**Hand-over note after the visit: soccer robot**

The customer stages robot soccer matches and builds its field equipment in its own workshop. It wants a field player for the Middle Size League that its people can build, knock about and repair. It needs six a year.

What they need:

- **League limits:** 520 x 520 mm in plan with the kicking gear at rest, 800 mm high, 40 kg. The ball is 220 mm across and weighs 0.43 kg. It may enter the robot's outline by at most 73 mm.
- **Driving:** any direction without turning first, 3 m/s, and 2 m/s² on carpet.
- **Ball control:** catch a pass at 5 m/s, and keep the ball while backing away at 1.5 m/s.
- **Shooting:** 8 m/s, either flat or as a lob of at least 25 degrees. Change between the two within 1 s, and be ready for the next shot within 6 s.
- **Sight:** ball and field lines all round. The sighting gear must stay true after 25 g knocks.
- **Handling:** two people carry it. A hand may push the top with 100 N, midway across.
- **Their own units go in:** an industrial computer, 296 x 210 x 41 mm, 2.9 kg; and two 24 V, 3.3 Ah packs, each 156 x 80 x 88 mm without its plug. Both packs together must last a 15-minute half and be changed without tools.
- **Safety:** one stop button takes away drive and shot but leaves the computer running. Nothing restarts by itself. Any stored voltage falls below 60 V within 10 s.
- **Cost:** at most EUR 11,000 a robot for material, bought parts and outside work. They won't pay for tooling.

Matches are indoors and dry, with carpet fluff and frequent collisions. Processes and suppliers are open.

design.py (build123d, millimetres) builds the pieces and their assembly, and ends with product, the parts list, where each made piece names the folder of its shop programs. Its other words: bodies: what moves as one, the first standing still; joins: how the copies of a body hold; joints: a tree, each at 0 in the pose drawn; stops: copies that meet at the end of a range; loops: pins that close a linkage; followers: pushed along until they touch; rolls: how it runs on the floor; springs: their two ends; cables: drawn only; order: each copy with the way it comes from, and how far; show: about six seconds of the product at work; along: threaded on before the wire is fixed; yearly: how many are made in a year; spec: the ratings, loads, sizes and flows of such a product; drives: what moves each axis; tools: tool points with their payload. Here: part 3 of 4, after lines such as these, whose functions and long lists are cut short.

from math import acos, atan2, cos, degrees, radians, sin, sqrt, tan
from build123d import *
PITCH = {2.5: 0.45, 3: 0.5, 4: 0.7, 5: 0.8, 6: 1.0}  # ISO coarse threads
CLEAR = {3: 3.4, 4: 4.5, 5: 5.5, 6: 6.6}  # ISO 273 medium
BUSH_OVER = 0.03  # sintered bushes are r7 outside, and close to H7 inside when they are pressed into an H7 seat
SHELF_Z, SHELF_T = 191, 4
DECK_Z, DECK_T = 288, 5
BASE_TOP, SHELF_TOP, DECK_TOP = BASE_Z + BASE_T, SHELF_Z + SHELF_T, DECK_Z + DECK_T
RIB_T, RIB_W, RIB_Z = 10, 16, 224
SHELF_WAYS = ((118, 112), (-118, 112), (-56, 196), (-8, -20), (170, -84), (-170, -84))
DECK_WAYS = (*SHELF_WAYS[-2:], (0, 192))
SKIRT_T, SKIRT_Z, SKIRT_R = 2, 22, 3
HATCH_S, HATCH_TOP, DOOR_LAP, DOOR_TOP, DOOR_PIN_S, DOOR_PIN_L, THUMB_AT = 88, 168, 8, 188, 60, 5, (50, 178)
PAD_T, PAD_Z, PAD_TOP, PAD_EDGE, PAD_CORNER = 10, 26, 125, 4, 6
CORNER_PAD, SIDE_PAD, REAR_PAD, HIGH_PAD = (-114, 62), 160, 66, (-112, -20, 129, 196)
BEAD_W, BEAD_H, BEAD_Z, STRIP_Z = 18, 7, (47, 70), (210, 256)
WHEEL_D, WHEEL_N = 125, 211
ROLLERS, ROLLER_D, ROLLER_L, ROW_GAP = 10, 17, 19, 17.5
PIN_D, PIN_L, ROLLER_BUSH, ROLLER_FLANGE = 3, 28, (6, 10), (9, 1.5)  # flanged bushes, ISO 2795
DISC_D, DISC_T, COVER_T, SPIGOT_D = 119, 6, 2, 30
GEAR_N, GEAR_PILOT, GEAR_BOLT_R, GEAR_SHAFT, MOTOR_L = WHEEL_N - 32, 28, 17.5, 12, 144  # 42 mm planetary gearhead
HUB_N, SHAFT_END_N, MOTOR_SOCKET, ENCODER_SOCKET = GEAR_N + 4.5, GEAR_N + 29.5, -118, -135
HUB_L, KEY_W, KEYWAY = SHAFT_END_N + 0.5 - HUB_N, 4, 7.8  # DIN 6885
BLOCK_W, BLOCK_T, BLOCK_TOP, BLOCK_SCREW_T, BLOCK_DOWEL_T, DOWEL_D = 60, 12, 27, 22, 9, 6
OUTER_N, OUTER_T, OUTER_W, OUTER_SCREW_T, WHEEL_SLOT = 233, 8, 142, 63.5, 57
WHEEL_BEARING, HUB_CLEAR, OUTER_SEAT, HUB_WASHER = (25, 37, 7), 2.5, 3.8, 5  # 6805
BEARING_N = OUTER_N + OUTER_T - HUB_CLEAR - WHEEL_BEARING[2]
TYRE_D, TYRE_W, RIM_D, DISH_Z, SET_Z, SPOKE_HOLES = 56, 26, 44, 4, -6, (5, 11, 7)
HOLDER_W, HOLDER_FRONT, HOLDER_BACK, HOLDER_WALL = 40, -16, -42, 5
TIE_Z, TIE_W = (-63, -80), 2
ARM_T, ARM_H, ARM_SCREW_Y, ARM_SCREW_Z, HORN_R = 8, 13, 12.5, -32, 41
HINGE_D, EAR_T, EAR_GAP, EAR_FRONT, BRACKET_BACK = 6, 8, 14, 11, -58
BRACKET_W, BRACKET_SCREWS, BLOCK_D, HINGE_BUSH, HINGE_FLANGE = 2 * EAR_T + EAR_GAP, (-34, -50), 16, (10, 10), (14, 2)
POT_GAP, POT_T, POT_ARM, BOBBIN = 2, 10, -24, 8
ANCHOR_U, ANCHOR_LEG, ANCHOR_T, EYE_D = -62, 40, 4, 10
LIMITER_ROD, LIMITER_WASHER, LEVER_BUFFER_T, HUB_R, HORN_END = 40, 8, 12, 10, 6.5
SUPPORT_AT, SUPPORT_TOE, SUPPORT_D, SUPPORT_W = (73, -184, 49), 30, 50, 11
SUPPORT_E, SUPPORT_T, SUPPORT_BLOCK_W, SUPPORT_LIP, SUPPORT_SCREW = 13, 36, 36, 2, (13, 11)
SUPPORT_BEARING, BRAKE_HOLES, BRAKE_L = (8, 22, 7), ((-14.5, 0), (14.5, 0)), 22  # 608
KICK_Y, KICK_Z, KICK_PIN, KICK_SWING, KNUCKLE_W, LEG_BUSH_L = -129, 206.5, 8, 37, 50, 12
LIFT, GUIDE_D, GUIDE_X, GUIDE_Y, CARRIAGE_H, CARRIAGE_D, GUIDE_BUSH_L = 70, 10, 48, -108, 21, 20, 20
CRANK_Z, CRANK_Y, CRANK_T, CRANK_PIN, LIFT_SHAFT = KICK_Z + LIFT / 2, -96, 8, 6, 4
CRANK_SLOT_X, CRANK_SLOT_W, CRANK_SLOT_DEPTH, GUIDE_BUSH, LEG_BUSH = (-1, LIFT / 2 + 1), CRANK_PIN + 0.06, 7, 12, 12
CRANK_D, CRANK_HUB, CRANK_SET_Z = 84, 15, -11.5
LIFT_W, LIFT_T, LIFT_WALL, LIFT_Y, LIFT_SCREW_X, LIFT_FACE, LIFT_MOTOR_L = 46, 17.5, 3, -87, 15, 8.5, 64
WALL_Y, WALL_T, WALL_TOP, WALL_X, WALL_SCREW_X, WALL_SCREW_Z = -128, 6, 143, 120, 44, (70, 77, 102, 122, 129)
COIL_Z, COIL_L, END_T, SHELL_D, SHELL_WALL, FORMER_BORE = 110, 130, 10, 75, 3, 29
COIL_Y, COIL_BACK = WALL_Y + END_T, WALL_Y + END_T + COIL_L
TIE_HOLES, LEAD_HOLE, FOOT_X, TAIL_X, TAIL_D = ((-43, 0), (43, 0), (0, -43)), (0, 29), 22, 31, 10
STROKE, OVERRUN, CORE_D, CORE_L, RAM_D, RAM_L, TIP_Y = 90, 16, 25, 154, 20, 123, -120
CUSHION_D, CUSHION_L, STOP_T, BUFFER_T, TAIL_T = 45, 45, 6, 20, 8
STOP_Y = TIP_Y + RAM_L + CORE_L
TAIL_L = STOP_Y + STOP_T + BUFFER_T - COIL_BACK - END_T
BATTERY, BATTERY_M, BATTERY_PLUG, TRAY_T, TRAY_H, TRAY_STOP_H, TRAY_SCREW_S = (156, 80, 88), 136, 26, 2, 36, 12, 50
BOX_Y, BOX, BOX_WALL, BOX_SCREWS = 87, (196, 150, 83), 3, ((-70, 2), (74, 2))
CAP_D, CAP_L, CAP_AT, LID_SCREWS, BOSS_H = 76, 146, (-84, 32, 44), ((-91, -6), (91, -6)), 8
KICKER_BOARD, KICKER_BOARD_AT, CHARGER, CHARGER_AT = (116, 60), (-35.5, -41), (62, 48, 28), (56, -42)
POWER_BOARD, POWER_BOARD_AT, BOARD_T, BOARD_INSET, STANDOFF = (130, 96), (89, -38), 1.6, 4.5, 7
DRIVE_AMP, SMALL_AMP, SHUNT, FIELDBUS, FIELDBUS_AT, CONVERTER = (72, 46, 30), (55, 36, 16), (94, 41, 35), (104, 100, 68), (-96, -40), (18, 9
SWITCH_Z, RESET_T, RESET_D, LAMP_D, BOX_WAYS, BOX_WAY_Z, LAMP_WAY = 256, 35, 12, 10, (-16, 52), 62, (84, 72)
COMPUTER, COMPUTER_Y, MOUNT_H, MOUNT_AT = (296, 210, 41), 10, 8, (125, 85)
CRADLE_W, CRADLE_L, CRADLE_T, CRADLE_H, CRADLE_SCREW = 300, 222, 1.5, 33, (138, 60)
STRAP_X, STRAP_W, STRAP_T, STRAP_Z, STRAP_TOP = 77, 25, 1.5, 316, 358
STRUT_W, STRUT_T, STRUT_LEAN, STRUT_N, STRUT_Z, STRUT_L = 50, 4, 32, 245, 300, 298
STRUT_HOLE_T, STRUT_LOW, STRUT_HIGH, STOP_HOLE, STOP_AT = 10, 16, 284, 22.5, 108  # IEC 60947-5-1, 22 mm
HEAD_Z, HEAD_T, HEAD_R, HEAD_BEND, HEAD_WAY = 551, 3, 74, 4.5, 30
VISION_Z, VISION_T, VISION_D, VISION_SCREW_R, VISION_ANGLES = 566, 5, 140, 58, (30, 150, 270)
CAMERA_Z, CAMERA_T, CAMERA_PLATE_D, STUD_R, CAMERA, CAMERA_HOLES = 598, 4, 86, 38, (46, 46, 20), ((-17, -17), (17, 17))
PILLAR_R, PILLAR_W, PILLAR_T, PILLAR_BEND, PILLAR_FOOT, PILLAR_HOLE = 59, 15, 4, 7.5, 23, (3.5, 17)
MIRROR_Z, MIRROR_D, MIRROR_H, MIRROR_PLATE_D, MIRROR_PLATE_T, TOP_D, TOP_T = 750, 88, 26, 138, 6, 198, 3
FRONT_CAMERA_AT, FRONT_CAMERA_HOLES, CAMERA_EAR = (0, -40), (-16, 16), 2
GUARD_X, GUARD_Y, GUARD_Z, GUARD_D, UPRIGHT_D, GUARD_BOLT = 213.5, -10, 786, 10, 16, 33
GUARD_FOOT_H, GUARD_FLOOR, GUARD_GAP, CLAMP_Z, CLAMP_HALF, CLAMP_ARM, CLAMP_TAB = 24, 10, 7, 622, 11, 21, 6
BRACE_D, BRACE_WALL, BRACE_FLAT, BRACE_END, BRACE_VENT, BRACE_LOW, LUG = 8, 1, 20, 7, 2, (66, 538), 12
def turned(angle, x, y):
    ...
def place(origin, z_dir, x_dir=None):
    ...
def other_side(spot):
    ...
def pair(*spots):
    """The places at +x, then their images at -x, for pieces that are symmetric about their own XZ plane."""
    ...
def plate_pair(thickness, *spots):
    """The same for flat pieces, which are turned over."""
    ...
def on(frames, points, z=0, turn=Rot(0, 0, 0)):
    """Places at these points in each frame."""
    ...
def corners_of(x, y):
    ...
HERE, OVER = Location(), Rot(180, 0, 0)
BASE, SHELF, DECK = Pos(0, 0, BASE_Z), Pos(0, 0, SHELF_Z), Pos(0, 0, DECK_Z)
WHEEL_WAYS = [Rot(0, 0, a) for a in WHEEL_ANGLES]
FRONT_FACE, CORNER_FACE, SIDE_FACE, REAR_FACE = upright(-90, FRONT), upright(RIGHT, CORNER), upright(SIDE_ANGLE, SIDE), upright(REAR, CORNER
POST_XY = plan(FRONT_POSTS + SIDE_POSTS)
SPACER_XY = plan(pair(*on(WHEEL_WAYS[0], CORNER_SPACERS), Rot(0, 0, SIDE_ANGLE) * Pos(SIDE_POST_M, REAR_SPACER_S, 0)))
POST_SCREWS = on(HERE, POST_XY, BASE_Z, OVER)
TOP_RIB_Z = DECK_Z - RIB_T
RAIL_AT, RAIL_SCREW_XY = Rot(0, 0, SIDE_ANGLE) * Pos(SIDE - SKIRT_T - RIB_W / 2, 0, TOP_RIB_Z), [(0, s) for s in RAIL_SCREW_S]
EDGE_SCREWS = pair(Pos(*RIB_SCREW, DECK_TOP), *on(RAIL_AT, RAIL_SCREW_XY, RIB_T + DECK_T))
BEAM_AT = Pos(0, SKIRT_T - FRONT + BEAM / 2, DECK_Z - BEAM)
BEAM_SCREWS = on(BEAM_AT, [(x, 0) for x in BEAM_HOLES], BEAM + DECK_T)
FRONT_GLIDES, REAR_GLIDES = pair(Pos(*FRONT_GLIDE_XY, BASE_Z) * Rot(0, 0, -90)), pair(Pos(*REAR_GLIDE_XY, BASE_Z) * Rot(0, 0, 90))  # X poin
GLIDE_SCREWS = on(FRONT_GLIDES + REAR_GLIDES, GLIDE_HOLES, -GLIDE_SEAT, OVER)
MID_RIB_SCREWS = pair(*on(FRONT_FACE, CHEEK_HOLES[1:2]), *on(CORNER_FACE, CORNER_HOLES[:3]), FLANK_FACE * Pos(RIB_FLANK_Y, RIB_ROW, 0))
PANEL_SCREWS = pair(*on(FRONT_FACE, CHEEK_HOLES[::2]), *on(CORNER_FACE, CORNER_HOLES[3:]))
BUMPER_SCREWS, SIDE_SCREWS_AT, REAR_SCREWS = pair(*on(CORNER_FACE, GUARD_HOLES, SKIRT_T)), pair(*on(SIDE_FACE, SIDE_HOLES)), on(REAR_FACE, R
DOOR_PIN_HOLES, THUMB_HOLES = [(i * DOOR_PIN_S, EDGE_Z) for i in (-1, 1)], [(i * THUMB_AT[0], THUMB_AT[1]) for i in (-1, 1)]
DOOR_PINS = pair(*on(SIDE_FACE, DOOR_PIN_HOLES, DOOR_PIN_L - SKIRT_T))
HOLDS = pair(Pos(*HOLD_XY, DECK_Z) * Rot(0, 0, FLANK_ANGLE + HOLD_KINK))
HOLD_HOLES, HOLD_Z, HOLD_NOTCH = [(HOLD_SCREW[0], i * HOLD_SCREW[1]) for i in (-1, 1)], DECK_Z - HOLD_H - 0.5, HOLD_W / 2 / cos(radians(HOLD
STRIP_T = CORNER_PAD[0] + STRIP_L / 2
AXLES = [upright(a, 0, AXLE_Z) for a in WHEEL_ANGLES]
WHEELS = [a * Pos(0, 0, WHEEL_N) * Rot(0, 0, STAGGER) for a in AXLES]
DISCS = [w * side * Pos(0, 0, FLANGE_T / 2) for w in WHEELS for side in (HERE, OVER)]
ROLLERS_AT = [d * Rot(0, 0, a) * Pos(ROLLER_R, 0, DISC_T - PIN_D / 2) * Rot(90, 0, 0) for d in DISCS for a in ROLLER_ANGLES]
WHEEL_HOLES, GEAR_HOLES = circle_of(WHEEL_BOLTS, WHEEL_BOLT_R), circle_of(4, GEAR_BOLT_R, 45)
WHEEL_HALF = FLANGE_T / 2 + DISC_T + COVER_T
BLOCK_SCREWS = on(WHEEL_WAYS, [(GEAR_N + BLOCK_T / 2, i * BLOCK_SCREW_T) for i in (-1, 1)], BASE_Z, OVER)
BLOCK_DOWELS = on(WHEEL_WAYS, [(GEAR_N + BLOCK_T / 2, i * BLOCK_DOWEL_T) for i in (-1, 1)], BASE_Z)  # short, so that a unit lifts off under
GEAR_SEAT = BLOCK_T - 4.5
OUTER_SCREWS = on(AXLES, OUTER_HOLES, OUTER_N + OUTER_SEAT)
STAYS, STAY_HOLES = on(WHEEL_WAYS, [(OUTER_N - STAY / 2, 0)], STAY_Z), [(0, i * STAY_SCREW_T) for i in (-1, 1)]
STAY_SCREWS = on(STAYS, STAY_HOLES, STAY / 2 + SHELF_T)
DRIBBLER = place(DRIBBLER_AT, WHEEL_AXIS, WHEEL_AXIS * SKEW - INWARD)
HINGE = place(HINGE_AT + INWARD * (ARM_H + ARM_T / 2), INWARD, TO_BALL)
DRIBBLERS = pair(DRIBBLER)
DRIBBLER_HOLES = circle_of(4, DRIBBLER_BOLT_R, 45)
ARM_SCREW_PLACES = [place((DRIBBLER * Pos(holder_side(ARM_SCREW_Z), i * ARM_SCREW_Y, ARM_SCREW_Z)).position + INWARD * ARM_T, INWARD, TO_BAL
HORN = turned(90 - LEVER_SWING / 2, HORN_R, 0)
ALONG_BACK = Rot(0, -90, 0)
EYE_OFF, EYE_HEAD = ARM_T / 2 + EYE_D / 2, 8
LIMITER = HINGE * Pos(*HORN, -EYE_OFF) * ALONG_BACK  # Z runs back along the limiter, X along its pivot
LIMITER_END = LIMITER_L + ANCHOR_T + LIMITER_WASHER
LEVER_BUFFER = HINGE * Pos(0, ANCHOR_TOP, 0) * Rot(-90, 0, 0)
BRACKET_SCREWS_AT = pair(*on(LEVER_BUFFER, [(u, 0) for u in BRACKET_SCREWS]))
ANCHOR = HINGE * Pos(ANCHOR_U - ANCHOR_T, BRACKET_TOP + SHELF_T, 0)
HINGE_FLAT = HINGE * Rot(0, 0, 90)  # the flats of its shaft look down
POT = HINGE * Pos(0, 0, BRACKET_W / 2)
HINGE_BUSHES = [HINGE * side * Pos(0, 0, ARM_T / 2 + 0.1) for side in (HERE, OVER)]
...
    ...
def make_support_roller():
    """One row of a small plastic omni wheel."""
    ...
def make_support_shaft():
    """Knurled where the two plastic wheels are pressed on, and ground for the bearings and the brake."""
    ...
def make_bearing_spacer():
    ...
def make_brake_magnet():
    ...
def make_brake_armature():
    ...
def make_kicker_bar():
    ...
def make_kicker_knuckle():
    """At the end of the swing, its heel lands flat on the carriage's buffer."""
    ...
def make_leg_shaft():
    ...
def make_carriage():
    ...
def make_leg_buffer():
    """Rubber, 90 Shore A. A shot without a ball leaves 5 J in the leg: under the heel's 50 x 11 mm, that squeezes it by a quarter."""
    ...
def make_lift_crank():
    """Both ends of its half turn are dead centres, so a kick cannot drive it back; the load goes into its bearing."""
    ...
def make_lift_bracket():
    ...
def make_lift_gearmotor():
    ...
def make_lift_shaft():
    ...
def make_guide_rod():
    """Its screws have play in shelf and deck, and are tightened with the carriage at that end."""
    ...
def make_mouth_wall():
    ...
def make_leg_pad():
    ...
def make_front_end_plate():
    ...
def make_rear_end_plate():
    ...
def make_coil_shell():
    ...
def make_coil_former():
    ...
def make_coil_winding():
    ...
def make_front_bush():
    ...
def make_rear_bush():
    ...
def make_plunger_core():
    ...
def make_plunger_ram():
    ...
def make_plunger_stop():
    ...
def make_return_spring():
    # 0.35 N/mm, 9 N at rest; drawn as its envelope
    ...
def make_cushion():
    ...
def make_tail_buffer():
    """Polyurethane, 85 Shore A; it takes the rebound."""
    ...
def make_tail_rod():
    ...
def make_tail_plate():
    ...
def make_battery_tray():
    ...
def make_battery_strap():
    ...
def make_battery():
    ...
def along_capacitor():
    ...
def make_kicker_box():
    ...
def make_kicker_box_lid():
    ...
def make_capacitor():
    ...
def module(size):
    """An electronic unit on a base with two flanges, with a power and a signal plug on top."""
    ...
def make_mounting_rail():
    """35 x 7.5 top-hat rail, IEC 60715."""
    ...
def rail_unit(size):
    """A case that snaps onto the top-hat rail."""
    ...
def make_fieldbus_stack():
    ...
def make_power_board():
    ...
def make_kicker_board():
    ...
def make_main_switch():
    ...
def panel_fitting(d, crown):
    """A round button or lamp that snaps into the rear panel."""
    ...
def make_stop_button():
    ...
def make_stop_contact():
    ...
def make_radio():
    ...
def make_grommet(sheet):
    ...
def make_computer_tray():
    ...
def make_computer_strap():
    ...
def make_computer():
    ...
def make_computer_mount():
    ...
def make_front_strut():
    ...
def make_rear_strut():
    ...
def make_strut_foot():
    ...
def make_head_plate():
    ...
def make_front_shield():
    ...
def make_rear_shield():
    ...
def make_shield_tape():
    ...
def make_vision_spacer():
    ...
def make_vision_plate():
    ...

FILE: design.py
def make_camera_plate():
    with BuildPart() as part:
        with BuildSketch():
            Circle(CAMERA_PLATE_D / 2 + 1)
            punch([(0, 0)], 22)
            punch(STUD_HOLES, CLEAR[4])
            punch(CAMERA_HOLES, CLEAR[3])
        extrude(amount=CAMERA_T)
    return part.part


def make_mirror_camera():
    with BuildPart() as part:
        with BuildSketch():
            RectangleRounded(*CAMERA[:2], 3)
        extrude(amount=CAMERA[2])
        block(-8, 8, -5, 5, -26, 0)  # plug
        holes([Pos(0, 0, CAMERA[2])], 25.4, 6)  # C mount, 1 inch x 32
        holes(on(HERE, CAMERA_HOLES, 0, OVER), 3, 6)
    return part.part


def make_lens():
    with BuildPart() as part:
        spin([(0, -4), (12.7, -4), (12.7, 0), (14.5, 0), (14.5, 12), (13.8, 12), (13.8, 14), (14.5, 14), (14.5, 26), (13.8, 26), (13.8, 28), (14.5, 28), (14.5, 35), (12, 35), (10, 32), (0, 33)])
    return part.part


def make_front_camera():
    with BuildPart() as part:
        Box(24, 20, 19, align=DOWN)
        Box(40, 12, CAMERA_EAR, align=DOWN)
        with Locations(Pos(0, -10, -11) * Rot(90, 0, 0)):
            Cylinder(6, 12, align=UP)
        holes(on(HERE, [(x, 0) for x in FRONT_CAMERA_HOLES]), CLEAR[3], CAMERA_EAR)
    return part.part


def blank_mirror_pillar():
    height, half, less = MIRROR_Z - VISION_TOP, PILLAR_W / 2, deduction(90, PILLAR_T, PILLAR_BEND)
    with BuildSketch() as blank:
        add(polygon(symmetric([(half, less - PILLAR_FOOT, 4), (half, height + PILLAR_FOOT - less, 4)])))
        punch([(i * PILLAR_HOLE[0], y) for i in (-1, 1) for y in (less - PILLAR_HOLE[1], height + PILLAR_HOLE[1] - less)], CLEAR[3])
    low, high = less / 2, height - less / 2
    return blank.sketch, PILLAR_T, PILLAR_BEND, (0, 50), [((-half, low), (half, low), 90), ((half, high), (-half, high), 90)]


def make_mirror_pillar():
    with BuildPart() as part:
        fold(*blank_mirror_pillar())
    return part.part


def make_mirror_plate():
    with BuildPart() as part:
        with BuildSketch():
            Circle(MIRROR_PLATE_D / 2)
            punch([(0, 0)], CLEAR[6])
            punch(PILLAR_HOLES, 3)
        extrude(amount=MIRROR_PLATE_T)
    return part.part


def make_top_disc():
    """Shades the mirror from the hall's lights."""
    return tube(TOP_D, CLEAR[6], TOP_T)


def make_mirror():
    tip_r, tip_angle, rim = 34, 26, MIRROR_D / 2
    blend = (tip_r * sin(radians(tip_angle)), tip_r * (1 - cos(radians(tip_angle))) - MIRROR_H)
    with BuildPart() as part:
        with BuildSketch(Plane.XZ):
            with BuildLine():
                TangentArc((0, -MIRROR_H), blend, tangent=(1, 0))
                TangentArc(blend, (rim, -3), tangent=turned(tip_angle, 1, 0))
                Polyline((rim, -3), (rim, 0), (0, 0), (0, -MIRROR_H))
            make_face()
        revolve(axis=Axis.Z)
        tapped([HERE], 6, 13)
    return part.part


# ---------------------------------------------------------------- guard frame
def make_guard_foot():
    bore, r = UPRIGHT_D / 2 + 0.05, UPRIGHT_D / 2 + 4
    with BuildPart() as part:
        spin([(2.5, 0), (r, 0), (r, GUARD_FOOT_H - 1), (r - 1, GUARD_FOOT_H), (bore, GUARD_FOOT_H), (bore, GUARD_FLOOR), (2.5, GUARD_FLOOR)])
        holes([Pos(0, r, GUARD_FOOT_H - 7) * Rot(-90, 0, 0)], 4, r)  # set screw
    return part.part


def make_guard_upright():
    """Its top is turned down to the bar's diameter, for the corner joint."""
    with BuildPart() as part:
        disc(UPRIGHT_D, 0, GUARD_Z - GUARD_BOLT - 9 - UPRIGHT_Z)
        disc(GUARD_D, 0, GUARD_Z - GUARD_GAP - UPRIGHT_Z)
        holes([Pos(GUARD_D / 2, 0, GUARD_Z - GUARD_BOLT - UPRIGHT_Z) * Rot(0, 90, 0), Pos(0, -UPRIGHT_D / 2, CLAMP_Z - UPRIGHT_Z) * Rot(90, 0, 0)], CLEAR[3], UPRIGHT_D)
    return part.part


def make_guard_bar():
    with BuildPart() as part:
        with BuildSketch(Plane.YZ):
            Circle(GUARD_D / 2)
            Circle(GUARD_D / 2 - 1.5, mode=Mode.SUBTRACT)
        extrude(amount=GUARD_X - GUARD_GAP, both=True)
        holes([Pos(i * (GUARD_X - GUARD_BOLT), 0, GUARD_D / 2) for i in (-1, 1)], CLEAR[3], GUARD_D)
    return part.part


def make_guard_corner():
    leg = GUARD_BOLT + 8
    with BuildPart() as part:
        extrude(polygon([(9, 9, 8), (-leg, 9, 1), (-leg, -13, 1), (-13, -13, 15), (-13, -leg, 1), (9, -leg, 1)]), 8, both=True)
        holes([Pos(-leg, 0, 0) * ALONG_BACK, Pos(0, -leg, 0) * Rot(90, 0, 0)], GUARD_D + 0.3, leg - GUARD_GAP, sink=GUARD_D + 1.5)
        holes([Pos(-GUARD_BOLT, 9, 0) * Rot(-90, 0, 0), Pos(9, -GUARD_BOLT, 0) * Rot(0, 90, 0)], CLEAR[3], 22)
    return part.part


def make_guard_clamp():
    half = CLAMP_HALF
    with BuildPart() as part:
        extrude(Plane.XZ * polygon([(-half, -half), (half + 3, -half, 3), (half + 3, half, 3), (-half, half)]), 10, both=True)
        extrude(polygon([(-CLAMP_ARM - 6, -7, 6), (1 - half, -9), (1 - half, 9), (-CLAMP_ARM - 6, 7, 6)]), CLAMP_TAB / 2, both=True)
        holes([Pos(0, 10, 0) * Rot(-90, 0, 0)], UPRIGHT_D + 0.3, 20)
        holes([Pos(0, 0, half)], CLEAR[3], 2 * half)
        holes([Pos(-CLAMP_ARM, 0, CLAMP_TAB / 2)], CLEAR[4], CLAMP_TAB)
    return part.part


def make_guard_brace():
    """A tube with both ends pressed flat."""
    wide, taper = radians(90) * (BRACE_D - BRACE_WALL) + BRACE_WALL, 1.2 * BRACE_D
    flat_to, round_from = BRACE_L / 2 + BRACE_END - BRACE_FLAT, BRACE_L / 2 + BRACE_END - BRACE_FLAT - taper
    with BuildPart() as part:
        for less, mode in ((0, Mode.ADD), (2 * BRACE_WALL - 0.02, Mode.SUBTRACT)):
            sections = []
            for x, w, h in ((0, BRACE_D + 0.02, BRACE_D), (round_from, BRACE_D + 0.02, BRACE_D), (flat_to, wide, 2 * BRACE_WALL), (flat_to + BRACE_FLAT, wide, 2 * BRACE_WALL))[: 3 if less else 4]:
                with BuildSketch(Plane.YZ.offset(x), mode=Mode.PRIVATE) as section:
                    SlotOverall(w - less, h - less)
                sections.append(section.sketch.face())
            loft(sections, ruled=True, mode=mode)
        holes([Pos(BRACE_L / 2, 0, BRACE_WALL)], CLEAR[4], 2 * BRACE_WALL)
        mirror(about=Plane.YZ)
        holes([Pos(0, -BRACE_D, 0) * Rot(90, 0, 0)], BRACE_VENT, 2 * BRACE_D)  # drains the anodising bath
    return part.part


def make_brace_lug():
    with BuildPart() as part:
        Box(LUG, LUG, HEAD_Z - BRACE_LOW[1] + 7, align=DOWN)
        tapped([HERE], 4, 6.5)
        holes([Pos(0, -LUG / 2, BRACE_LOW[1] - HEAD_Z) * Rot(90, 0, 0)], 4, LUG)
    return part.part


# ---------------------------------------------------------------- standard parts
KEY = {3: 2, 4: 2.5, 5: 3, 6: 4}
CAP_HEAD, BUTTON_HEAD = {3: (5.5, 2.5), 4: (7, 3), 5: (8.5, 4), 6: (10, 5)}, {3: (5.7, 1.65), 4: (7.6, 2.2), 5: (9.5, 2.75), 6: (10.5, 3.3)}
NUT = {3: (5.5, 2.4, 4), 4: (7, 3.2, 5), 5: (8, 4.7, 6.2)}


def hexagon(across, z0, z1, mode=Mode.ADD):
    with BuildSketch(Plane.XY.offset(z0)) as outline:
        RegularPolygon(across / 2, 6, major_radius=False)
    extrude(outline.sketch, z1 - z0, mode=mode)


def make_fastener(name):
    """Screws, nuts, rods and pins, by their standard names."""
    standard, size = name.split()
    d, *rest = (float(v) for v in size.lstrip("M").split("x"))
    r, length = d / 2, rest[0] if rest else 0
    tip = [(0, -length), (r - 0.12 * d, -length), (r, 0.12 * d - length)]
    with BuildPart() as part:
        if standard == "ISO4762":
            head = CAP_HEAD[d][0] / 2
            spin([*tip, (r, 0), (head, 0), (head, 0.9 * d), (head - 0.1 * d, d), (0, d)])
            hexagon(CAP_HEAD[d][1], 0.45 * d, d, Mode.SUBTRACT)
        elif standard == "ISO7380":
            head, high = BUTTON_HEAD[d][0] / 2, BUTTON_HEAD[d][1]
            spin([*tip, (r, 0), (head, 0), (head, 0.15 * high), (0.75 * head, high, 0.45 * d), (0, high)])
            hexagon(KEY[d], 0.3 * high, high, Mode.SUBTRACT)
        elif standard == "ISO10642":
            spin([*tip, (r, -0.62 * d), (1.12 * d, 0), (0, 0)])
            hexagon(KEY[d], -0.44 * d, 0, Mode.SUBTRACT)
        elif standard == "ISO4026":
            spin([*tip, (r, 0), (0, 0)])
            hexagon(r, -0.39 * length, 0, Mode.SUBTRACT)
        elif standard == "ROD":
            spin([*tip, (r, 0), (0, 0)])
        elif standard == "TAPPING":
            spin([(0, -length), (0.3, -length), (r, 0.8 * d - length), (r, 0), (2.75, 0), (2.75, 2.4, 1.2), (0, 2.4)])
        elif standard == "INSERT":
            spin([(r, 0), (r + 0.5, 0), (r + 0.5, -length), (r, -length)])
        elif standard == "CLINCH":
            spin([(r, -0.9), (3.2, -0.9), (3.2, 0), (4.35, 0), (4.35, 2), (r, 2)])
        elif standard == "ISO2338":
            spin([(0, 0), (0.8 * r, 0), (r, 0.2 * r), (r, length - 0.2 * r), (0.8 * r, length), (0, length)])
        else:  # ISO4032 and ISO10511
            across, high, locked = NUT[d]
            hexagon(across, 0, high)
            if standard == "ISO10511":
                disc(0.94 * across, high, locked)
            disc(d, 0, locked, mode=Mode.SUBTRACT)
    return part.part


def make_shoulder_screw(length):
    """ISO 7379, 5 mm shoulder and M4 thread."""
    with BuildPart() as part:
        spin([(0, -length - 8), (1.6, -length - 8), (2, -length - 7.6), (2, -length), (2.49, -length), (2.49, 0), (4.5, 0), (4.5, 4), (0, 4)])
        hexagon(2.5, 1.5, 4, Mode.SUBTRACT)
    return part.part


def bearing_rings(bore, outside, width):
    race = bore + 0.32 * (outside - bore)
    return tube(race, bore, width), tube(outside, race + 0.4, width)


# Name: the standard part, and its places. Screws are of class 10.9 or stainless A2-70. All that go into tapped metal
# get medium thread lock, as the robot is knocked and shaken in play.
FASTENERS = {
    "Post screw": ("ISO10642 M6x25", POST_SCREWS),
    "Shelf screw": ("ISO7380 M6x20", on(HERE, POST_XY, SHELF_TOP)),
    "Spacer screw": ("ISO7380 M6x20", on(HERE, SPACER_XY, SHELF_Z, OVER)),
    "Deck screw": ("ISO7380 M6x20", on(HERE, SPACER_XY, DECK_TOP)),
    "Deck edge screw": ("ISO7380 M4x12", EDGE_SCREWS),
    "Hold insert": ("INSERT M4x8", on(HOLDS, HOLD_HOLES)),
    "Hold screw": ("ISO7380 M4x12", on(HOLDS, HOLD_HOLES, DECK_T)),
    "Beam screw": ("ISO7380 M4x16", BEAM_SCREWS),
    "Glide screw": ("ISO4762 M4x16", GLIDE_SCREWS),
    "Panel screw": ("ISO7380 M4x10", MID_RIB_SCREWS + PANEL_SCREWS),
    "Bumper screw": ("ISO7380 M4x10", BUMPER_SCREWS),
    "Skirt screw": ("ISO7380 M4x10", SIDE_SCREWS_AT + REAR_SCREWS),
    "Door nut": ("CLINCH M5", pair(*on(SIDE_FACE, THUMB_HOLES, -SKIRT_T, OVER))),
    "Block dowel": (f"ISO2338 {DOWEL_D}x14", BLOCK_DOWELS),
    "Block screw": ("ISO7380 M5x20", BLOCK_SCREWS),
    "Gearhead screw": ("ISO4762 M4x16", on(AXLES, GEAR_HOLES, GEAR_N + GEAR_SEAT)),
    "Roller pin": (f"ISO2338 {PIN_D}x{PIN_L}", on(ROLLERS_AT, [(0, 0)], -PIN_L / 2)),
    "Wheel screw": ("ISO4762 M4x30", on(WHEELS, WHEEL_HOLES, WHEEL_HALF)),
    "Wheel nut": ("ISO10511 M4", on(WHEELS, WHEEL_HOLES, -WHEEL_HALF, OVER)),
    "Hub screw": ("ISO4762 M4x16", on(WHEELS, [(0, 0)], HUB_N + HUB_L + HUB_WASHER - WHEEL_N)),
    "Bearing plate screw": ("ISO4762 M4x16", OUTER_SCREWS),
    "Stay screw": ("ISO7380 M5x16", STAY_SCREWS),
    "Dribbler motor screw": ("ISO10642 M3x10", on(DRIBBLERS, DRIBBLER_HOLES, HOLDER_FRONT)),
    "Dribbler set screw": ("ISO4026 M4x8", pair(DRIBBLER * Pos(10.5, 0, SET_Z) * Rot(0, 90, 0))),
    "Arm screw": ("ISO4762 M4x16", pair(*ARM_SCREW_PLACES)),
    "Arm set screw": ("ISO4026 M4x8", pair(HINGE_FLAT * Pos(-10.5, 0, 0) * ALONG_BACK)),
    "Bracket screw": ("ISO7380 M5x20", BRACKET_SCREWS_AT),
    "Potentiometer screw": ("ISO7380 M3x5", pair(POT * Pos(POT_ARM, 0, POT_T))),
    "Support screw": ("ISO7380 M4x16", SUPPORT_SCREWS),
    "Brake screw": ("ISO7380 M3x8", on(BRAKES, BRAKE_HOLES, 2)),
    "Brake set screw": ("ISO4026 M3x4", [b * Pos(0, 7, 19) * Rot(-90, 0, 0) for b in BRAKES]),

    "Bar screw": ("ISO10642 M4x16", BAR_SCREWS_AT),
    "Leg set screw": ("ISO4026 M4x4", [LEG * Pos(-KICK_PIN / 2 - 4, 0, 0) * ALONG_BACK]),
    "Crank pin": (f"ISO2338 {CRANK_PIN}x16", [CRANK * Pos(0, -LIFT / 2, 0)]),
    "Crank set screw": ("ISO4026 M3x10", [CRANK * Pos(0, 11.5, CRANK_SET_Z) * Rot(-90, 0, 0)]),
    "Lift motor screw": ("ISO10642 M3x8", on(LIFT_MOTOR, LIFT_HOLES, LIFT_WALL)),
    "Lift bracket screw": ("ISO7380 M5x16", LIFT_SCREWS),
    "Guide screw": ("ISO7380 M5x12", on(SHELF, GUIDE_XY, 0, OVER) + on(DECK, GUIDE_XY, DECK_T)),
    "Wall screw": ("ISO7380 M3x12", on(WALL, WALL_HOLES, WALL_T)),
    "Solenoid screw": ("ISO7380 M5x20", COIL_SCREWS),
    "Solenoid dowel": (f"ISO2338 {DOWEL_D}x16", [COIL_DOWEL]),
    "Tie rod": ("ROD M5x160", on(REAR_END_AT, TIE_HOLES, -10, OVER)),
    "Tie nut": ("ISO10511 M5", on(REAR_END_AT, TIE_HOLES, 0, OVER)),
    "Tail rod screw": ("ISO10642 M5x20", on(REAR_END_AT, TAIL_HOLES, END_T)),
    "Tail plate screw": ("ISO10642 M5x16", on(along_coil(COIL_BACK + END_T + TAIL_L + TAIL_T), TAIL_HOLES)),
    "Plunger stud": ("ROD M6x30", [along_coil(TIP_Y + RAM_L + 15)]),
    "Plunger screw": ("ISO10642 M6x20", [along_coil(STOP_Y + STOP_T)]),
    "Tray screw": ("ISO4762 M4x12", on(TRAYS, TRAY_HOLES, TRAY_T)),
    "Box screw": ("ISO7380 M4x8", on(BOX_AT, BOX_SCREWS, BOX_WALL)),
    "Kicker board screw": ("TAPPING 2.9x9.5", on(KICKER_PCB, board_holes(KICKER_BOARD), BOARD_T)),
    "Charger screw": ("TAPPING 2.9x9.5", on(CHARGER_ON, end_holes(CHARGER), AMP_FLANGE)),
    "Lid screw": ("TAPPING 2.9x9.5", on(BOX_AT, LID_SCREWS, BOX[2] + BOX_WALL)),
    "Power board screw": ("ISO7380 M3x12", on(POWER_PCB, board_holes(POWER_BOARD), BOARD_T)),
    "Amplifier screw": ("ISO7380 M3x8", AMP_SCREWS),
    "Shunt screw": ("ISO7380 M3x8", SHUNT_SCREWS),
    "Rail screw": ("ISO7380 M4x6", on(RAIL, RAIL_HOLES, 1)),
    "Computer tray screw": ("ISO7380 M4x6", on(CRADLE, corners_of(*CRADLE_SCREW), CRADLE_T)),
    "Foot screw": ("ISO7380 M4x25", on(STRUT_FEET, FOOT_HOLES, -DECK_T - RIB_T, OVER)),
    "Strut screw": ("ISO7380 M4x10", on(STRUTS, strut_holes(STRUT_LOW), STRUT_T)),
    "Head screw": ("ISO7380 M4x12", on(STRUTS, strut_holes(STRUT_HIGH), STRUT_T)),
    "Head nut": ("ISO10511 M4", on(STRUTS, strut_holes(STRUT_HIGH), -HEAD_T, OVER)),
    "Front camera screw": ("ISO7380 M3x6", CAMERA_SCREWS),
    "Vision screw": ("ISO7380 M4x20", on(HERE, VISION_HOLES, HEAD_Z, OVER)),
    "Camera stud": ("ROD M4x55", on(VISION, STUD_HOLES, 55)),
    "Stud lock nut": ("ISO4032 M4", on(VISION, STUD_HOLES, VISION_T)),
    "Levelling nut": ("ISO4032 M4", on(CAMERA_PLATE, STUD_HOLES, 0, OVER)),
    "Camera nut": ("ISO4032 M4", on(CAMERA_PLATE, STUD_HOLES, CAMERA_T)),
    "Camera screw": ("ISO7380 M3x8", on(CAMERA_PLATE, CAMERA_HOLES, 0, OVER)),
    "Pillar screw": ("ISO7380 M3x8", on(HERE, PILLAR_HOLES, VISION_TOP + PILLAR_T) + on(HERE, PILLAR_HOLES, MIRROR_Z - PILLAR_T, OVER)),
    "Mirror screw": ("ISO7380 M6x20", [Pos(0, 0, MIRROR_Z + MIRROR_PLATE_T + TOP_T)]),
    "Guard foot screw": ("ISO10642 M5x14", on(DECK, GUARD_XY, 0, OVER)),
    "Guard set screw": ("ISO4026 M4x5", [Pos(x, y + UPRIGHT_D / 2 + 5, DECK_TOP + GUARD_FOOT_H - 7) * Rot(-90, 0, 0) for x, y in GUARD_XY]),
    "Corner screw": ("ISO7380 M3x30", [c * s for c in GUARD_CORNERS for s in (Pos(-GUARD_BOLT, 9, 0) * Rot(-90, 0, 0), Pos(9, -GUARD_BOLT, 0) * Rot(0, 90, 0))]),
    "Corner nut": ("ISO10511 M3", [c * s for c in GUARD_CORNERS for s in (Pos(-GUARD_BOLT, -13, 0) * Rot(90, 0, 0), Pos(-13, -GUARD_BOLT, 0) * ALONG_BACK)]),
    "Clamp screw": ("ISO7380 M3x30", pair(GUARD * Pos(0, CLAMP_Z, CLAMP_HALF))),
    "Clamp nut": ("ISO10511 M3", pair(GUARD * Pos(0, CLAMP_Z, -CLAMP_HALF) * OVER)),
    "Brace screw": ("ISO7380 M4x16", pair(BRACE * Pos(BRACE_L, 0, BRACE_WALL))),
    "Brace nut": ("ISO10511 M4", pair(BRACE * Pos(BRACE_L, 0, -BRACE_WALL - CLAMP_TAB) * OVER)),
    "Brace lug screw": ("ISO7380 M4x10", pair(BRACE * Pos(0, 0, BRACE_WALL))),
    "Lug screw": ("ISO7380 M4x8", on(LUGS, [(0, 0)], HEAD_T)),
}


def copies(piece, spots):
    return [spot * piece for spot in spots]


def fitted(name):
    standard, spots = FASTENERS[name]
    return copies(make_fastener(standard), spots)


# ---------------------------------------------------------------- assembly
if __name__ == "__main__":
    wheel_inner, wheel_outer = bearing_rings(*WHEEL_BEARING)
    support_inner, support_outer = bearing_rings(*SUPPORT_BEARING)
    support_bearings = [b * Pos(0, 0, z) for b in BRAKES for z in (SUPPORT_LIP - SUPPORT_T, -SUPPORT_BEARING[2])]
    both_hands = lambda spot: [spot, other_side(spot) * Rot(0, 0, 180)]
    panels, pads = both_hands(CORNER_FACE * Rot(0, 180, 0)), both_hands(CORNER_FACE * Pos(0, 0, SKIRT_T))
    cross = Rot(0, 0, 90)

    assembly = Compound(children=[
        BASE * make_base_plate(),  # Base plate-1
        SHELF * make_shelf(),  # Shelf-1
        DECK * make_deck(),  # Deck-1
        *copies(make_post(), on(HERE, POST_XY, BASE_TOP)),  # Post
        *copies(make_long_spacer(), on(HERE, SPACER_XY, SHELF_TOP)),  # Long spacer
        *copies(make_corner_rib(), plate_pair(RIB_T, Pos(0, 0, RIB_Z), Pos(0, 0, TOP_RIB_Z))),  # Corner rib
        *copies(make_skirt_rail(), plate_pair(RIB_T, RAIL_AT)),  # Skirt rail
        *copies(make_hand_hold(), HOLDS),  # Hand hold
        BEAM_AT * make_front_beam(),  # Front beam-1
        WHEEL_WAYS[2] * Pos(0, 0, TOP_RIB_Z) * make_rear_rail(),  # Rear rail-1
        *copies(make_front_glide(), FRONT_GLIDES),  # Front glide
        *copies(make_rear_glide(), REAR_GLIDES),  # Rear glide
        *copies(make_grommet(SHELF_T), on(SHELF, SHELF_WAYS)),  # Shelf grommet
        *copies(make_grommet(DECK_T), on(DECK, DECK_WAYS)),  # Deck grommet
        panels[0] * make_right_corner_panel(),  # Right corner panel-1
        panels[1] * make_left_corner_panel(),  # Left corner panel-1
        *copies(make_bumper_plate(), plate_pair(SKIRT_T, CORNER_FACE)),  # Bumper plate
        *copies(make_side_skirt(), plate_pair(SKIRT_T, SIDE_FACE * Pos(0, 0, -SKIRT_T))),  # Side skirt
        REAR_FACE * Pos(0, 0, -SKIRT_T) * make_rear_panel(),  # Rear panel-1
        *copies(make_battery_door(), both_hands(SIDE_FACE)),  # Battery door
        *copies(make_shoulder_screw(DOOR_PIN_L), DOOR_PINS),  # Door pin
        *copies(make_thumb_screw(), pair(*on(SIDE_FACE, THUMB_HOLES, SKIRT_T))),  # Thumb screw
        pads[0] * make_right_corner_pad(),  # Right corner pad-1
        pads[1] * make_left_corner_pad(),  # Left corner pad-1
        *copies(make_side_pad(), both_hands(SIDE_FACE * Pos(0, 0, SKIRT_T))),  # Side pad
        REAR_FACE * make_rear_pad(),  # Rear pad-1
        *copies(make_high_pad(), pair(CORNER_FACE * Pos(sum(HIGH_PAD[:2]) / 2, sum(HIGH_PAD[2:]) / 2, 0))),  # High pad
        *copies(make_short_strip(), pair(*on(CORNER_FACE, [(STRIP_T, z) for z in STRIP_Z])) + on(REAR_FACE, [(0, z) for z in BEAD_Z], PAD_T)),  # Short strip
        *copies(make_corner_strip(), pair(*on(CORNER_FACE, [(sum(CORNER_PAD) / 2, z) for z in BEAD_Z], SKIRT_T + PAD_T))),  # Corner strip
        *copies(make_side_strip(), pair(*on(SIDE_FACE, [(0, z) for z in BEAD_Z], SKIRT_T + PAD_T))),  # Side strip
        *copies(make_motor_block(), on(AXLES, [(0, 0)], GEAR_N)),  # Motor block
        *copies(make_drive_gearmotor(), on(AXLES, [(0, 0)], GEAR_N)),  # Drive gearmotor
        *copies(make_drive_shaft(), on(WHEELS, [(0, 0)], GEAR_N - WHEEL_N)),  # Drive shaft
        *copies(make_omni_wheel_hub(), WHEELS),  # Omni wheel hub
        *copies(make_omni_wheel_disc(), DISCS),  # Omni wheel disc
        *copies(make_omni_wheel_cover(), on(DISCS, [(0, 0)], DISC_T)),  # Omni wheel cover
        *copies(make_omni_roller(), ROLLERS_AT),  # Omni roller
        *copies(flanged_bush(PIN_D + 0.04, ROLLER_BUSH, ROLLER_FLANGE), [r * end * Pos(0, 0, -ROLLER_L / 2 - ROLLER_FLANGE[1]) for r in ROLLERS_AT for end in (OVER, HERE)]),  # Roller bush
        *copies(tube(17, 4.3, HUB_WASHER), on(WHEELS, [(0, 0)], HUB_N + HUB_L - WHEEL_N)),  # Hub washer
        *copies(make_bearing_plate(), on(AXLES, [(0, 0)], OUTER_N)),  # Bearing plate
        *copies(make_plate_stay(), STAYS),  # Plate stay
        *copies(wheel_inner, on(AXLES, [(0, 0)], BEARING_N)),  # Wheel bearing inner ring
        *copies(wheel_outer, on(AXLES, [(0, 0)], BEARING_N)),  # Wheel bearing outer ring
        *copies(make_lever_bracket(), plate_pair(0, HINGE)),  # Lever bracket
        *copies(make_hinge_block(), pair(*on(HINGE_BUSHES, [(0, 0)], HINGE_FLANGE[1]))),  # Hinge block
        *copies(flanged_bush(HINGE_D + 0.02, HINGE_BUSH, HINGE_FLANGE), pair(*HINGE_BUSHES)),  # Hinge bush
        *copies(make_hinge_shaft(), pair(HINGE_FLAT)),  # Hinge shaft
        *copies(make_lever_arm(), plate_pair(0, HINGE)),  # Lever arm
        *copies(make_motor_holder(), DRIBBLERS),  # Motor holder
        *copies(make_dribbler_gearmotor(), DRIBBLERS),  # Dribbler gearmotor
        *copies(make_dribbler_shaft(), DRIBBLERS),  # Dribbler shaft
        *copies(make_motor_tie(), [d * Pos(0, 0, z) for d in DRIBBLERS for z in TIE_Z]),  # Motor tie
        *copies(make_dribbler_hub(), DRIBBLERS),  # Dribbler hub
        *copies(make_dribbler_tyre(), DRIBBLERS),  # Dribbler tyre
        *copies(make_potentiometer(), pair(POT)),  # Lever potentiometer
        *copies(make_potentiometer_mount(), pair(POT * Pos(POT_ARM, 0, 0))),  # Potentiometer mount
        *copies(make_potentiometer_rotor(), pair(POT * Rot(0, 0, 90))),  # Potentiometer rotor
        *copies(make_limiter_anchor(), plate_pair(0, ANCHOR)),  # Limiter anchor
        *copies(make_limiter_eye(), pair(LIMITER)),  # Limiter eye
        *copies(make_shoulder_screw(EYE_D), pair(HINGE * Pos(*HORN, -ARM_T / 2 - EYE_D) * OVER)),  # Limiter pivot
        *copies(make_shoulder_screw(LIMITER_ROD), pair(LIMITER * Pos(0, 0, LIMITER_END))),  # Limiter rod
        *copies(make_limiter_washer(), pair(LIMITER * Pos(0, 0, LIMITER_END - LIMITER_WASHER))),  # Limiter washer
        *copies(make_lever_buffer(), pair(LEVER_BUFFER)),  # Lever buffer
        *copies(make_lever_spring(), pair(LIMITER * Pos(0, 0, EYE_HEAD))),  # Lever spring
        *copies(make_support_block(), on(SUPPORTS, [(0, 0)], SUPPORT_E)),  # Support block
        *copies(support_inner, support_bearings),  # Support bearing inner ring
        *copies(support_outer, support_bearings),  # Support bearing outer ring
        *copies(make_support_roller(), on(SUPPORTS, [(0, 0)], -SUPPORT_W)),  # Yellow support roller
        *copies(make_support_roller(), on(SUPPORTS, [(0, 0)], 0, Rot(0, 0, 36))),  # White support roller
        *copies(make_support_shaft(), SUPPORTS),  # Support shaft
        *copies(make_bearing_spacer(), on(BRAKES, [(0, 0)], SUPPORT_LIP + SUPPORT_BEARING[2] - SUPPORT_T)),  # Bearing spacer
        *copies(tube(12, 8.2, SUPPORT_E + SUPPORT_LIP - SUPPORT_W), on(SUPPORTS, [(0, 0)], SUPPORT_W)),  # Support spacer
        *copies(make_brake_magnet(), BRAKES),  # Brake magnet
        *copies(make_brake_armature(), BRAKES),  # Brake armature
        LEG * make_kicker_bar(),  # Kicker bar-1
        LEG * make_kicker_knuckle(),  # Kicker knuckle-1
        LEG * make_leg_shaft(),  # Leg shaft-1
        CARRIAGE * make_carriage(),  # Carriage-1
        CARRIAGE * Pos(0, 0, BUFFER_Z) * make_leg_buffer(),  # Leg buffer-1
        *copies(tube(LEG_BUSH + BUSH_OVER, KICK_PIN + 0.015, LEG_BUSH_L), on([LEG, LEG * OVER], [(0, 0)], KNUCKLE_W / 2 + 0.2)),  # Leg bush
        *copies(tube(GUIDE_BUSH + BUSH_OVER, GUIDE_D + 0.015, GUIDE_BUSH_L), on(HERE, GUIDE_XY, KICK_Z - GUIDE_BUSH_L / 2)),  # Guide bush
        *copies(make_guide_rod(), on(HERE, GUIDE_XY, SHELF_TOP)),  # Guide rod
        CRANK * make_lift_crank(),  # Lift crank-1
        LIFT_MOTOR * make_lift_bracket(),  # Lift bracket-1
        CRANK_BEARING * wheel_inner,  # Crank bearing inner ring-1
        CRANK_BEARING * wheel_outer,  # Crank bearing outer ring-1
        LIFT_MOTOR * make_lift_gearmotor(),  # Lift gearmotor-1
        LIFT_MOTOR * make_lift_shaft(),  # Lift shaft-1
        WALL * make_mouth_wall(),  # Mouth wall-1
        WALL * Pos(0, -20, WALL_T) * make_leg_pad(),  # Leg pad-1
        FRONT_END * make_front_end_plate(),  # Front end plate-1
        REAR_END_AT * make_rear_end_plate(),  # Rear end plate-1
        along_coil(COIL_Y) * make_coil_shell(),  # Coil shell-1
        along_coil(COIL_Y) * make_coil_former(),  # Coil former-1
        along_coil(COIL_Y + 4) * make_coil_winding(),  # Solenoid coil-1
        along_coil(WALL_Y) * make_front_bush(),  # Front bush-1
        across_coil(COIL_BACK + END_T) * make_rear_bush(),  # Rear bush-1
        along_coil(TIP_Y + RAM_L) * make_plunger_core(),  # Plunger core-1
        along_coil(TIP_Y) * make_plunger_ram(),  # Plunger ram-1
        along_coil(STOP_Y) * make_plunger_stop(),  # Plunger stop-1
        along_coil(COIL_BACK + END_T) * make_return_spring(),  # Return spring-1
        along_coil(COIL_BACK + END_T) * make_cushion(),  # Cushion-1
        along_coil(STOP_Y + STOP_T) * make_tail_buffer(),  # Tail buffer-1
        *copies(make_tail_rod(), on(along_coil(COIL_BACK + END_T), TAIL_HOLES)),  # Tail rod
        along_coil(COIL_BACK + END_T + TAIL_L) * make_tail_plate(),  # Tail plate-1
        *copies(make_battery_tray(), TRAYS),  # Battery tray
        *copies(make_battery(), on(TRAYS, [(0, 0)], TRAY_T)),  # Battery
        *copies(make_battery_strap(), TRAYS),  # Battery strap
        BOX_AT * make_kicker_box(),  # Kicker box-1
        BOX_AT * Pos(0, 0, BOX[2]) * make_kicker_box_lid(),  # Kicker box lid-1
        BOX_AT * along_capacitor() * make_capacitor(),  # Capacitor-1
        KICKER_PCB * make_kicker_board(),  # Kicker board-1
        CHARGER_ON * module(CHARGER),  # Charger-1
        POWER_PCB * make_power_board(),  # Power board-1
        *copies(tube(6, 3.2, STANDOFF), on(POWER_PCB, board_holes(POWER_BOARD), -STANDOFF)),  # Board spacer
        *copies(module(DRIVE_AMP), DRIVE_AMPS),  # Drive amplifier
        *copies(module(SMALL_AMP), SMALL_AMPS),  # Dribbler amplifier
        SHUNT_AT * module(SHUNT),  # Shunt regulator-1
        RAIL * make_mounting_rail(),  # Mounting rail-1
        RAIL * make_fieldbus_stack(),  # Fieldbus stack-1
        CONVERTER_AT * rail_unit(CONVERTER),  # Fieldbus supply-1
        REAR_FACE * Pos(0, SWITCH_Z, 0) * make_main_switch(),  # Main switch-1
        RESET_AT * panel_fitting(RESET_D, 4),  # Reset button-1
        LAMP_AT * panel_fitting(LAMP_D, 6),  # Charge lamp-1
        STRUTS[2] * Pos(0, STOP_AT, STRUT_T) * make_stop_button(),  # Emergency stop button-1
        STRUTS[2] * Pos(0, STOP_AT, 0) * make_stop_contact(),  # Stop contact-1
        STRUTS[2] * Pos(28, 152, 0) * make_radio(),  # Radio-1
        CRADLE * cross * make_computer_tray(),  # Computer tray-1
        *copies(make_computer_mount(), on(COMPUTER_AT, corners_of(*MOUNT_AT))),  # Computer mount
        COMPUTER_AT * make_computer(),  # Computer-1
        *copies(make_computer_strap(), on(CRADLE, [(STRAP_X, 0), (-STRAP_X, 0)], 0, cross)),  # Computer strap
        *copies(make_strut_foot(), STRUT_FEET),  # Strut foot
        *copies(make_front_strut(), STRUTS[:2]),  # Front strut
        STRUTS[2] * make_rear_strut(),  # Rear strut-1
        HEAD * make_head_plate(),  # Head plate-1
        *copies(make_shield_tape(), on(STRUTS, [(0, 220)], STRUT_T)),  # Shield tape
        shield_place(FRONT_SHIELD) * make_front_shield(),  # Front shield-1
        shield_place(REAR_SHIELD) * make_rear_shield(),  # Rear shield-1
        FRONT_CAMERA * make_front_camera(),  # Front camera-1
        *copies(make_vision_spacer(), on(HERE, VISION_HOLES, HEAD_Z + HEAD_T)),  # Vision spacer
        VISION * make_vision_plate(),  # Vision plate-1
        CAMERA_PLATE * make_camera_plate(),  # Camera plate-1
        CAMERA_PLATE * Pos(0, 0, CAMERA_T) * make_mirror_camera(),  # Mirror camera-1
        CAMERA_PLATE * Pos(0, 0, CAMERA_T + CAMERA[2]) * make_lens(),  # Lens-1
        *copies(make_mirror_pillar(), [w * place((PILLAR_R, -PILLAR_T / 2, VISION_TOP), (0, 1, 0), (-1, 0, 0)) for w in WHEEL_WAYS]),  # Mirror pillar
        Pos(0, 0, MIRROR_Z) * make_mirror_plate(),  # Mirror plate-1
        Pos(0, 0, MIRROR_Z + MIRROR_PLATE_T) * make_top_disc(),  # Top disc-1
        Pos(0, 0, MIRROR_Z) * make_mirror(),  # Mirror-1
        *copies(make_guard_foot(), on(HERE, GUARD_XY, DECK_TOP)),  # Guard foot
        *copies(make_guard_upright(), on(HERE, GUARD_XY, UPRIGHT_Z)),  # Guard upright
        Pos(0, GUARD_Y, GUARD_Z) * make_guard_bar(),  # Guard bar-1
        *copies(make_guard_corner(), GUARD_CORNERS),  # Guard corner
        *copies(make_guard_clamp(), GUARD_CLAMPS),  # Guard clamp
        *copies(make_guard_brace(), pair(BRACE * Pos(BRACE_L / 2, 0, 0))),  # Guard brace
        *copies(make_brace_lug(), LUGS),  # Brace lug
        *fitted("Post screw"),  # Post screw
        *fitted("Shelf screw"),  # Shelf screw
        *fitted("Spacer screw"),  # Spacer screw
        *fitted("Deck screw"),  # Deck screw
        *fitted("Deck edge screw"),  # Deck edge screw
        *fitted("Hold insert"),  # Hold insert
        *fitted("Hold screw"),  # Hold screw
        *fitted("Beam screw"),  # Beam screw
        *fitted("Glide screw"),  # Glide screw
        *fitted("Panel screw"),  # Panel screw
        *fitted("Bumper screw"),  # Bumper screw
        *fitted("Skirt screw"),  # Skirt screw
        *fitted("Door nut"),  # Door nut
        *fitted("Block dowel"),  # Block dowel
        *fitted("Block screw"),  # Block screw
        *fitted("Gearhead screw"),  # Gearhead screw
        *fitted("Roller pin"),  # Roller pin
        *fitted("Wheel screw"),  # Wheel screw
        *fitted("Wheel nut"),  # Wheel nut
        *fitted("Hub screw"),  # Hub screw
        *fitted("Bearing plate screw"),  # Bearing plate screw
        *fitted("Stay screw"),  # Stay screw
        *fitted("Dribbler motor screw"),  # Dribbler motor screw
        *fitted("Dribbler set screw"),  # Dribbler set screw
        *fitted("Arm screw"),  # Arm screw
        *fitted("Arm set screw"),  # Arm set screw
        *fitted("Bracket screw"),  # Bracket screw
        *fitted("Potentiometer screw"),  # Potentiometer screw
        *fitted("Support screw"),  # Support screw
        *fitted("Brake screw"),  # Brake screw
        *fitted("Brake set screw"),  # Brake set screw
        *fitted("Bar screw"),  # Bar screw
        *fitted("Leg set screw"),  # Leg set screw
        *fitted("Crank pin"),  # Crank pin
        *fitted("Crank set screw"),  # Crank set screw
        *fitted("Lift motor screw"),  # Lift motor screw
        *fitted("Lift bracket screw"),  # Lift bracket screw
        *fitted("Guide screw"),  # Guide screw
        *fitted("Wall screw"),  # Wall screw
        *fitted("Solenoid screw"),  # Solenoid screw
        *fitted("Solenoid dowel"),  # Solenoid dowel
        *fitted("Tie rod"),  # Tie rod
        *fitted("Tie nut"),  # Tie nut
        *fitted("Tail rod screw"),  # Tail rod screw
        *fitted("Tail plate screw"),  # Tail plate screw
        *fitted("Plunger stud"),  # Plunger stud
        *fitted("Plunger screw"),  # Plunger screw
        *fitted("Tray screw"),  # Tray screw
        *fitted("Box screw"),  # Box screw
        *fitted("Kicker board screw"),  # Kicker board screw

        *fitted("Charger screw"),  # Charger screw
        *fitted("Lid screw"),  # Lid screw
        *fitted("Power board screw"),  # Power board screw
        *fitted("Amplifier screw"),  # Amplifier screw
        *fitted("Shunt screw"),  # Shunt screw
        *fitted("Rail screw"),  # Rail screw
        *fitted("Computer tray screw"),  # Computer tray screw
        *fitted("Foot screw"),  # Foot screw
        *fitted("Strut screw"),  # Strut screw
        *fitted("Head screw"),  # Head screw
        *fitted("Head nut"),  # Head nut
        *fitted("Front camera screw"),  # Front camera screw
        *fitted("Vision screw"),  # Vision screw
        *fitted("Camera stud"),  # Camera stud
        *fitted("Stud lock nut"),  # Stud lock nut
        *fitted("Levelling nut"),  # Levelling nut
        *fitted("Camera nut"),  # Camera nut
        *fitted("Camera screw"),  # Camera screw
        *fitted("Pillar screw"),  # Pillar screw
        *fitted("Mirror screw"),  # Mirror screw
        *fitted("Guard foot screw"),  # Guard foot screw
        *fitted("Guard set screw"),  # Guard set screw
        *fitted("Corner screw"),  # Corner screw
        *fitted("Corner nut"),  # Corner nut
        *fitted("Clamp screw"),  # Clamp screw
        *fitted("Clamp nut"),  # Clamp nut
        *fitted("Brace screw"),  # Brace screw
        *fitted("Brace nut"),  # Brace nut
        *fitted("Brace lug screw"),  # Brace lug screw
        *fitted("Lug screw"),  # Lug screw
    ])

# ---------------------------------------------------------------- product
AL, SHEET_AL, STEEL = "aluminium 6061-T6", "aluminium 5052-H32", "mild steel S235"
BLACK, ANODISED, BRIGHT, FOAM, RUBBER, NYLON = "black paint", "black anodised", "aluminium", "black plastic", "black rubber", "black plastic"
MADE = [
    (AL, ANODISED, "Base plate, Deck, Post, Corner rib, Front beam, Bearing plate, Lever bracket, Lever arm, Motor holder, Support block, Carriage, Lift crank, Lift bracket, Mouth wall, Strut foot, Rear strut, "
     "Vision plate, Camera plate, Mirror plate, Top disc, Vision spacer, Guard foot, Guard upright, Guard bar, Brace lug, Long spacer, Shelf, Limiter anchor"),
    (AL, "dark grey anodised", "Front strut, Omni wheel disc"),
    (AL, BRIGHT, "Skirt rail, Rear rail, Plate stay, Motor block, Omni wheel hub, Omni wheel cover, Dribbler hub, Bearing spacer, Tail rod, Tail plate"),
    (AL, "chrome", "Mirror"),
    ("aluminium 7075-T6", ANODISED, "Kicker knuckle"),
    ("aluminium 7075-T6", BRIGHT, "Kicker bar"),
    (SHEET_AL, BLACK, "Right corner panel, Left corner panel, Bumper plate, Side skirt, Battery door, Rear panel, Battery tray, Computer tray"),
    (SHEET_AL, ANODISED, "Head plate, Guard brace"),
    ("structural steel S355", "blackened steel", "Mirror pillar"),
    (STEEL, "blackened steel", "Front end plate, Rear end plate, Coil shell, Plunger core, Plunger stop"),
    ("alloy steel 42CrMo4", "steel", "Support shaft"),
    ("stainless steel 303", "stainless steel", "Hinge shaft"),
    ("spring steel", "steel", "Lever spring, Return spring"),
    ("phosphor bronze", "bronze", "Front bush, Rear bush"),
    ("brass C360", "brass", "Limiter eye"),
    ("acetal (POM)", "white plastic", "Front glide, Rear glide"),
    ("PA6", "white plastic", "Plunger ram"),
    ("PA12", NYLON, "Coil former, Kicker box, Kicker box lid, Guard corner, Guard clamp, Hand hold"),
    ("ABS", "#b24fd0 plastic", "Front shield, Rear shield"),
    ("TPU", RUBBER, "Omni roller, Dribbler tyre, Cushion, Tail buffer, Lever buffer, Limiter washer"),
    ("rubber", RUBBER, "Hinge block, Leg pad, Leg buffer"),
    ("foam", FOAM, "Right corner pad, Left corner pad, Side pad, Rear pad, High pad, Short strip, Corner strip, Side strip"),
    ("FR4", "green plastic", "Power board, Kicker board"),
]
STAINLESS = ("Panel screw", "Bumper screw", "Skirt screw", "Wall screw", "Strut screw", "Head screw", "Head nut", "Stud lock nut", "Levelling nut", "Camera nut",
             "Corner screw", "Corner nut", "Clamp screw", "Clamp nut", "Brace screw", "Brace nut", "Brace lug screw", "Arm screw")


def unit(name, finish, material, grams, threads=()):
    return {"bought": name, "finish": finish, "material": material, "grams": grams, **({"threads": list(threads)} if threads else {})}


def threads_at(spots, d, depth, male=False, pitch=None):
    return [{"male": male, "d": d, "pitch": pitch or PITCH[d], "from": tuple(s.position), "to": tuple((s * Pos(0, 0, -depth)).position)} for s in spots]


DRIVE_UNIT = "brushed DC gear motor 24 V 150 W, 40 mm, planetary gearhead 12:1, 500-line encoder, with suppression capacitors"
DRIBBLER_UNIT = "brushed DC gear motor 24 V 20 W, planetary gearhead 8:1, tachometer, with suppression capacitors"
LIFT_UNIT = "brushed DC gear motor 24 V 3 W, 25 mm, gearbox 131:1, encoder, with suppression capacitors"
POT_UNIT, BRAKE_UNIT = "hollow-shaft potentiometer 5 kOhm, 6 mm", "electromagnetic brake 24 V 2 W 0.25 N m"
STOP_UNIT, ROLLER_UNIT = "latching emergency stop button 22 mm, normally closed 24 V 3 A", "plastic omni wheel 50 mm, single row"
BOUGHT = {
    "Drive gearmotor": unit(DRIVE_UNIT, "dark grey paint", "steel", 920, threads_at(on(HERE, GEAR_HOLES), 4, 10)),
    "Drive shaft": unit(DRIVE_UNIT, "steel", "steel", 37, threads_at([Pos(0, 0, SHAFT_END_N - GEAR_N)], 4, 12)),
    "Hub washer": unit("shaft end washer 4.3 x 17 x 5", "zinc steel", "steel", 8.3),
    "Roller bush": unit("flanged sintered bronze bush 3 x 6 x 10, oiled", "bronze", "sintered bronze", 1.8),
    "Wheel bearing inner ring": {"bought": "BEARING 6805"},
    "Wheel bearing outer ring": {"bought": "BEARING 6805"},
    "Dribbler gearmotor": unit(DRIBBLER_UNIT, BLACK, "steel", 250, threads_at(on(HERE, DRIBBLER_HOLES, HOLDER_FRONT - HOLDER_WALL), 3, 6.5)),
    "Dribbler shaft": unit(DRIBBLER_UNIT, "steel", "steel", 6.7),
    "Motor tie": unit("cable tie 2 mm", "white plastic", "PA6", 0.3),
    "Hinge bush": unit("flanged sintered bronze bush 6 x 10 x 10", "bronze", "sintered bronze", 4.4),
    "Lever potentiometer": unit(POT_UNIT, NYLON, "PA6", 7),
    "Potentiometer rotor": unit(POT_UNIT, "white plastic", "acetal (POM)", 1),
    "Potentiometer mount": unit("rubber bobbin mount 8 x 8 with steel ends, M3 male and female", RUBBER, "rubber", 1.5, threads_at([HERE], 3, 6, True) + threads_at([Pos(0, 0, BOBBIN)], 3, 4)),
    "Limiter pivot": unit("shoulder screw ISO 7379 5 x 10, M4", "blackened steel", "steel", 4, threads_at([Pos(0, 0, -EYE_D)], 4, 8, True)),
    "Limiter rod": unit("shoulder screw ISO 7379 5 x 40, M4", "blackened steel", "steel", 9, threads_at([Pos(0, 0, -LIMITER_ROD)], 4, 8, True)),
    "Support bearing inner ring": {"bought": "BEARING 608"},
    "Support bearing outer ring": {"bought": "BEARING 608"},
    "Yellow support roller": unit(ROLLER_UNIT + ", yellow", "#e6d23c plastic", "acetal (POM)", 20),
    "White support roller": unit(ROLLER_UNIT + ", white", "white plastic", "acetal (POM)", 20),
    "Support spacer": unit("steel spacer 8.2 x 12 x 4", "zinc steel", "steel", 1.9),
    "Brake magnet": unit(BRAKE_UNIT, "zinc steel", "steel", 38),
    "Brake armature": unit(BRAKE_UNIT, "blackened steel", "steel", 16, threads_at([Pos(0, 7, 19) * Rot(-90, 0, 0)], 3, 4)),
    "Leg shaft": unit("hardened and ground shaft 8 f7 x 74", "steel", "steel", 29),
    "Leg bush": unit("sintered bronze bush 8 x 12 x 12", "bronze", "sintered bronze", 5),
    "Guide bush": unit("wrapped bush ISO 3547 10 x 12 x 20, steel-backed, PTFE-lined", "steel", "steel", 5),
    "Guide rod": unit("hardened and ground shaft 10 f7 x 93, tapped M5 at both ends", "blackened steel", "steel", 54, threads_at([OVER, Pos(0, 0, DECK_Z - SHELF_TOP)], 5, 12)),
    "Crank bearing inner ring": {"bought": "BEARING 6805"},
    "Crank bearing outer ring": {"bought": "BEARING 6805"},
    "Lift gearmotor": unit(LIFT_UNIT, "zinc steel", "steel", 100, threads_at(on(HERE, LIFT_HOLES), 3, 6)),
    "Lift shaft": unit(LIFT_UNIT, "steel", "steel", 1.7),
    "Solenoid coil": unit("solenoid coil of enamelled copper wire 1.32 mm, 1000 turns, 2 ohm", "copper", "copper", 1900),
    "Battery": unit("NiMH battery pack 24 V 3.3 Ah with thermal fuse", NYLON, "ABS", 1750),
    "Battery strap": unit("hook-and-loop webbing strap 25 mm", "black fabric", "fabric", 12),
    "Computer strap": unit("hook-and-loop webbing strap 25 mm", "black fabric", "fabric", 12),
    "Door pin": unit("shoulder screw ISO 7379 5 x 5, M4", "blackened steel", "steel", 3.3, threads_at([Pos(0, 0, -DOOR_PIN_L)], 4, 8, True)),
    "Thumb screw": unit("knurled thumb screw DIN 464 M5 x 10", "blackened steel", "steel", 16, threads_at([HERE], 5, 10, True)),
    "Shield tape": unit("self-adhesive hook-and-loop pad 40 x 70", "black fabric", "fabric", 3),
    "Capacitor": unit("electrolytic capacitor 4700 uF 400 V, screw terminals", NYLON, "aluminium", 880),
    "Charger": unit("isolated capacitor charger module 24 V to 350 V 60 W, with enable input and voltage monitor", BRIGHT, "aluminium", 130),
    "Board spacer": unit("nylon spacer 3.2 x 6 x 7", "white plastic", "PA6", 0.2),
    "Drive amplifier": unit("servo amplifier 24 V, 20 A continuous, 40 A peak", BLACK, "aluminium", 110),
    "Dribbler amplifier": unit("servo amplifier 24 V, 2 A continuous, 4 A peak", BLACK, "aluminium", 40),
    "Shunt regulator": unit("shunt regulator for a 24 V rail, clamps at 30 V, 50 W lasting, 30 A peak", BRIGHT, "aluminium", 160),
    "Mounting rail": unit("top-hat rail 35 x 7.5, IEC 60715", "zinc steel", "steel", 35),
    "Fieldbus stack": unit("EtherCAT coupler 24 V with analogue, digital, CAN and DC motor terminals", "dark grey plastic", "PC", 420),
    "Fieldbus supply": unit("rail-mounted DC/DC converter, 9 to 36 V in, 24 V 15 W out", "dark grey plastic", "PC", 70),
    "Main switch": {"bought": "SWITCH rocker", "finish": NYLON},
    "Reset button": unit("snap-in push button 12 mm, normally open 24 V 3 A", "blue plastic", "PA6", 4),
    "Charge lamp": unit("snap-in neon lamp 10 mm, 1 mA", "orange plastic", "PC", 3),
    "Emergency stop button": unit(STOP_UNIT, "red plastic", "PA6", 25, threads_at([HERE], 22, STRUT_T + 10, True, 1)),
    "Stop contact": unit(STOP_UNIT, NYLON, "PA6", 25, threads_at([HERE], 22, 12, pitch=1)),
    "Radio": unit("USB WLAN adapter 5 V", NYLON, "ABS", 15),
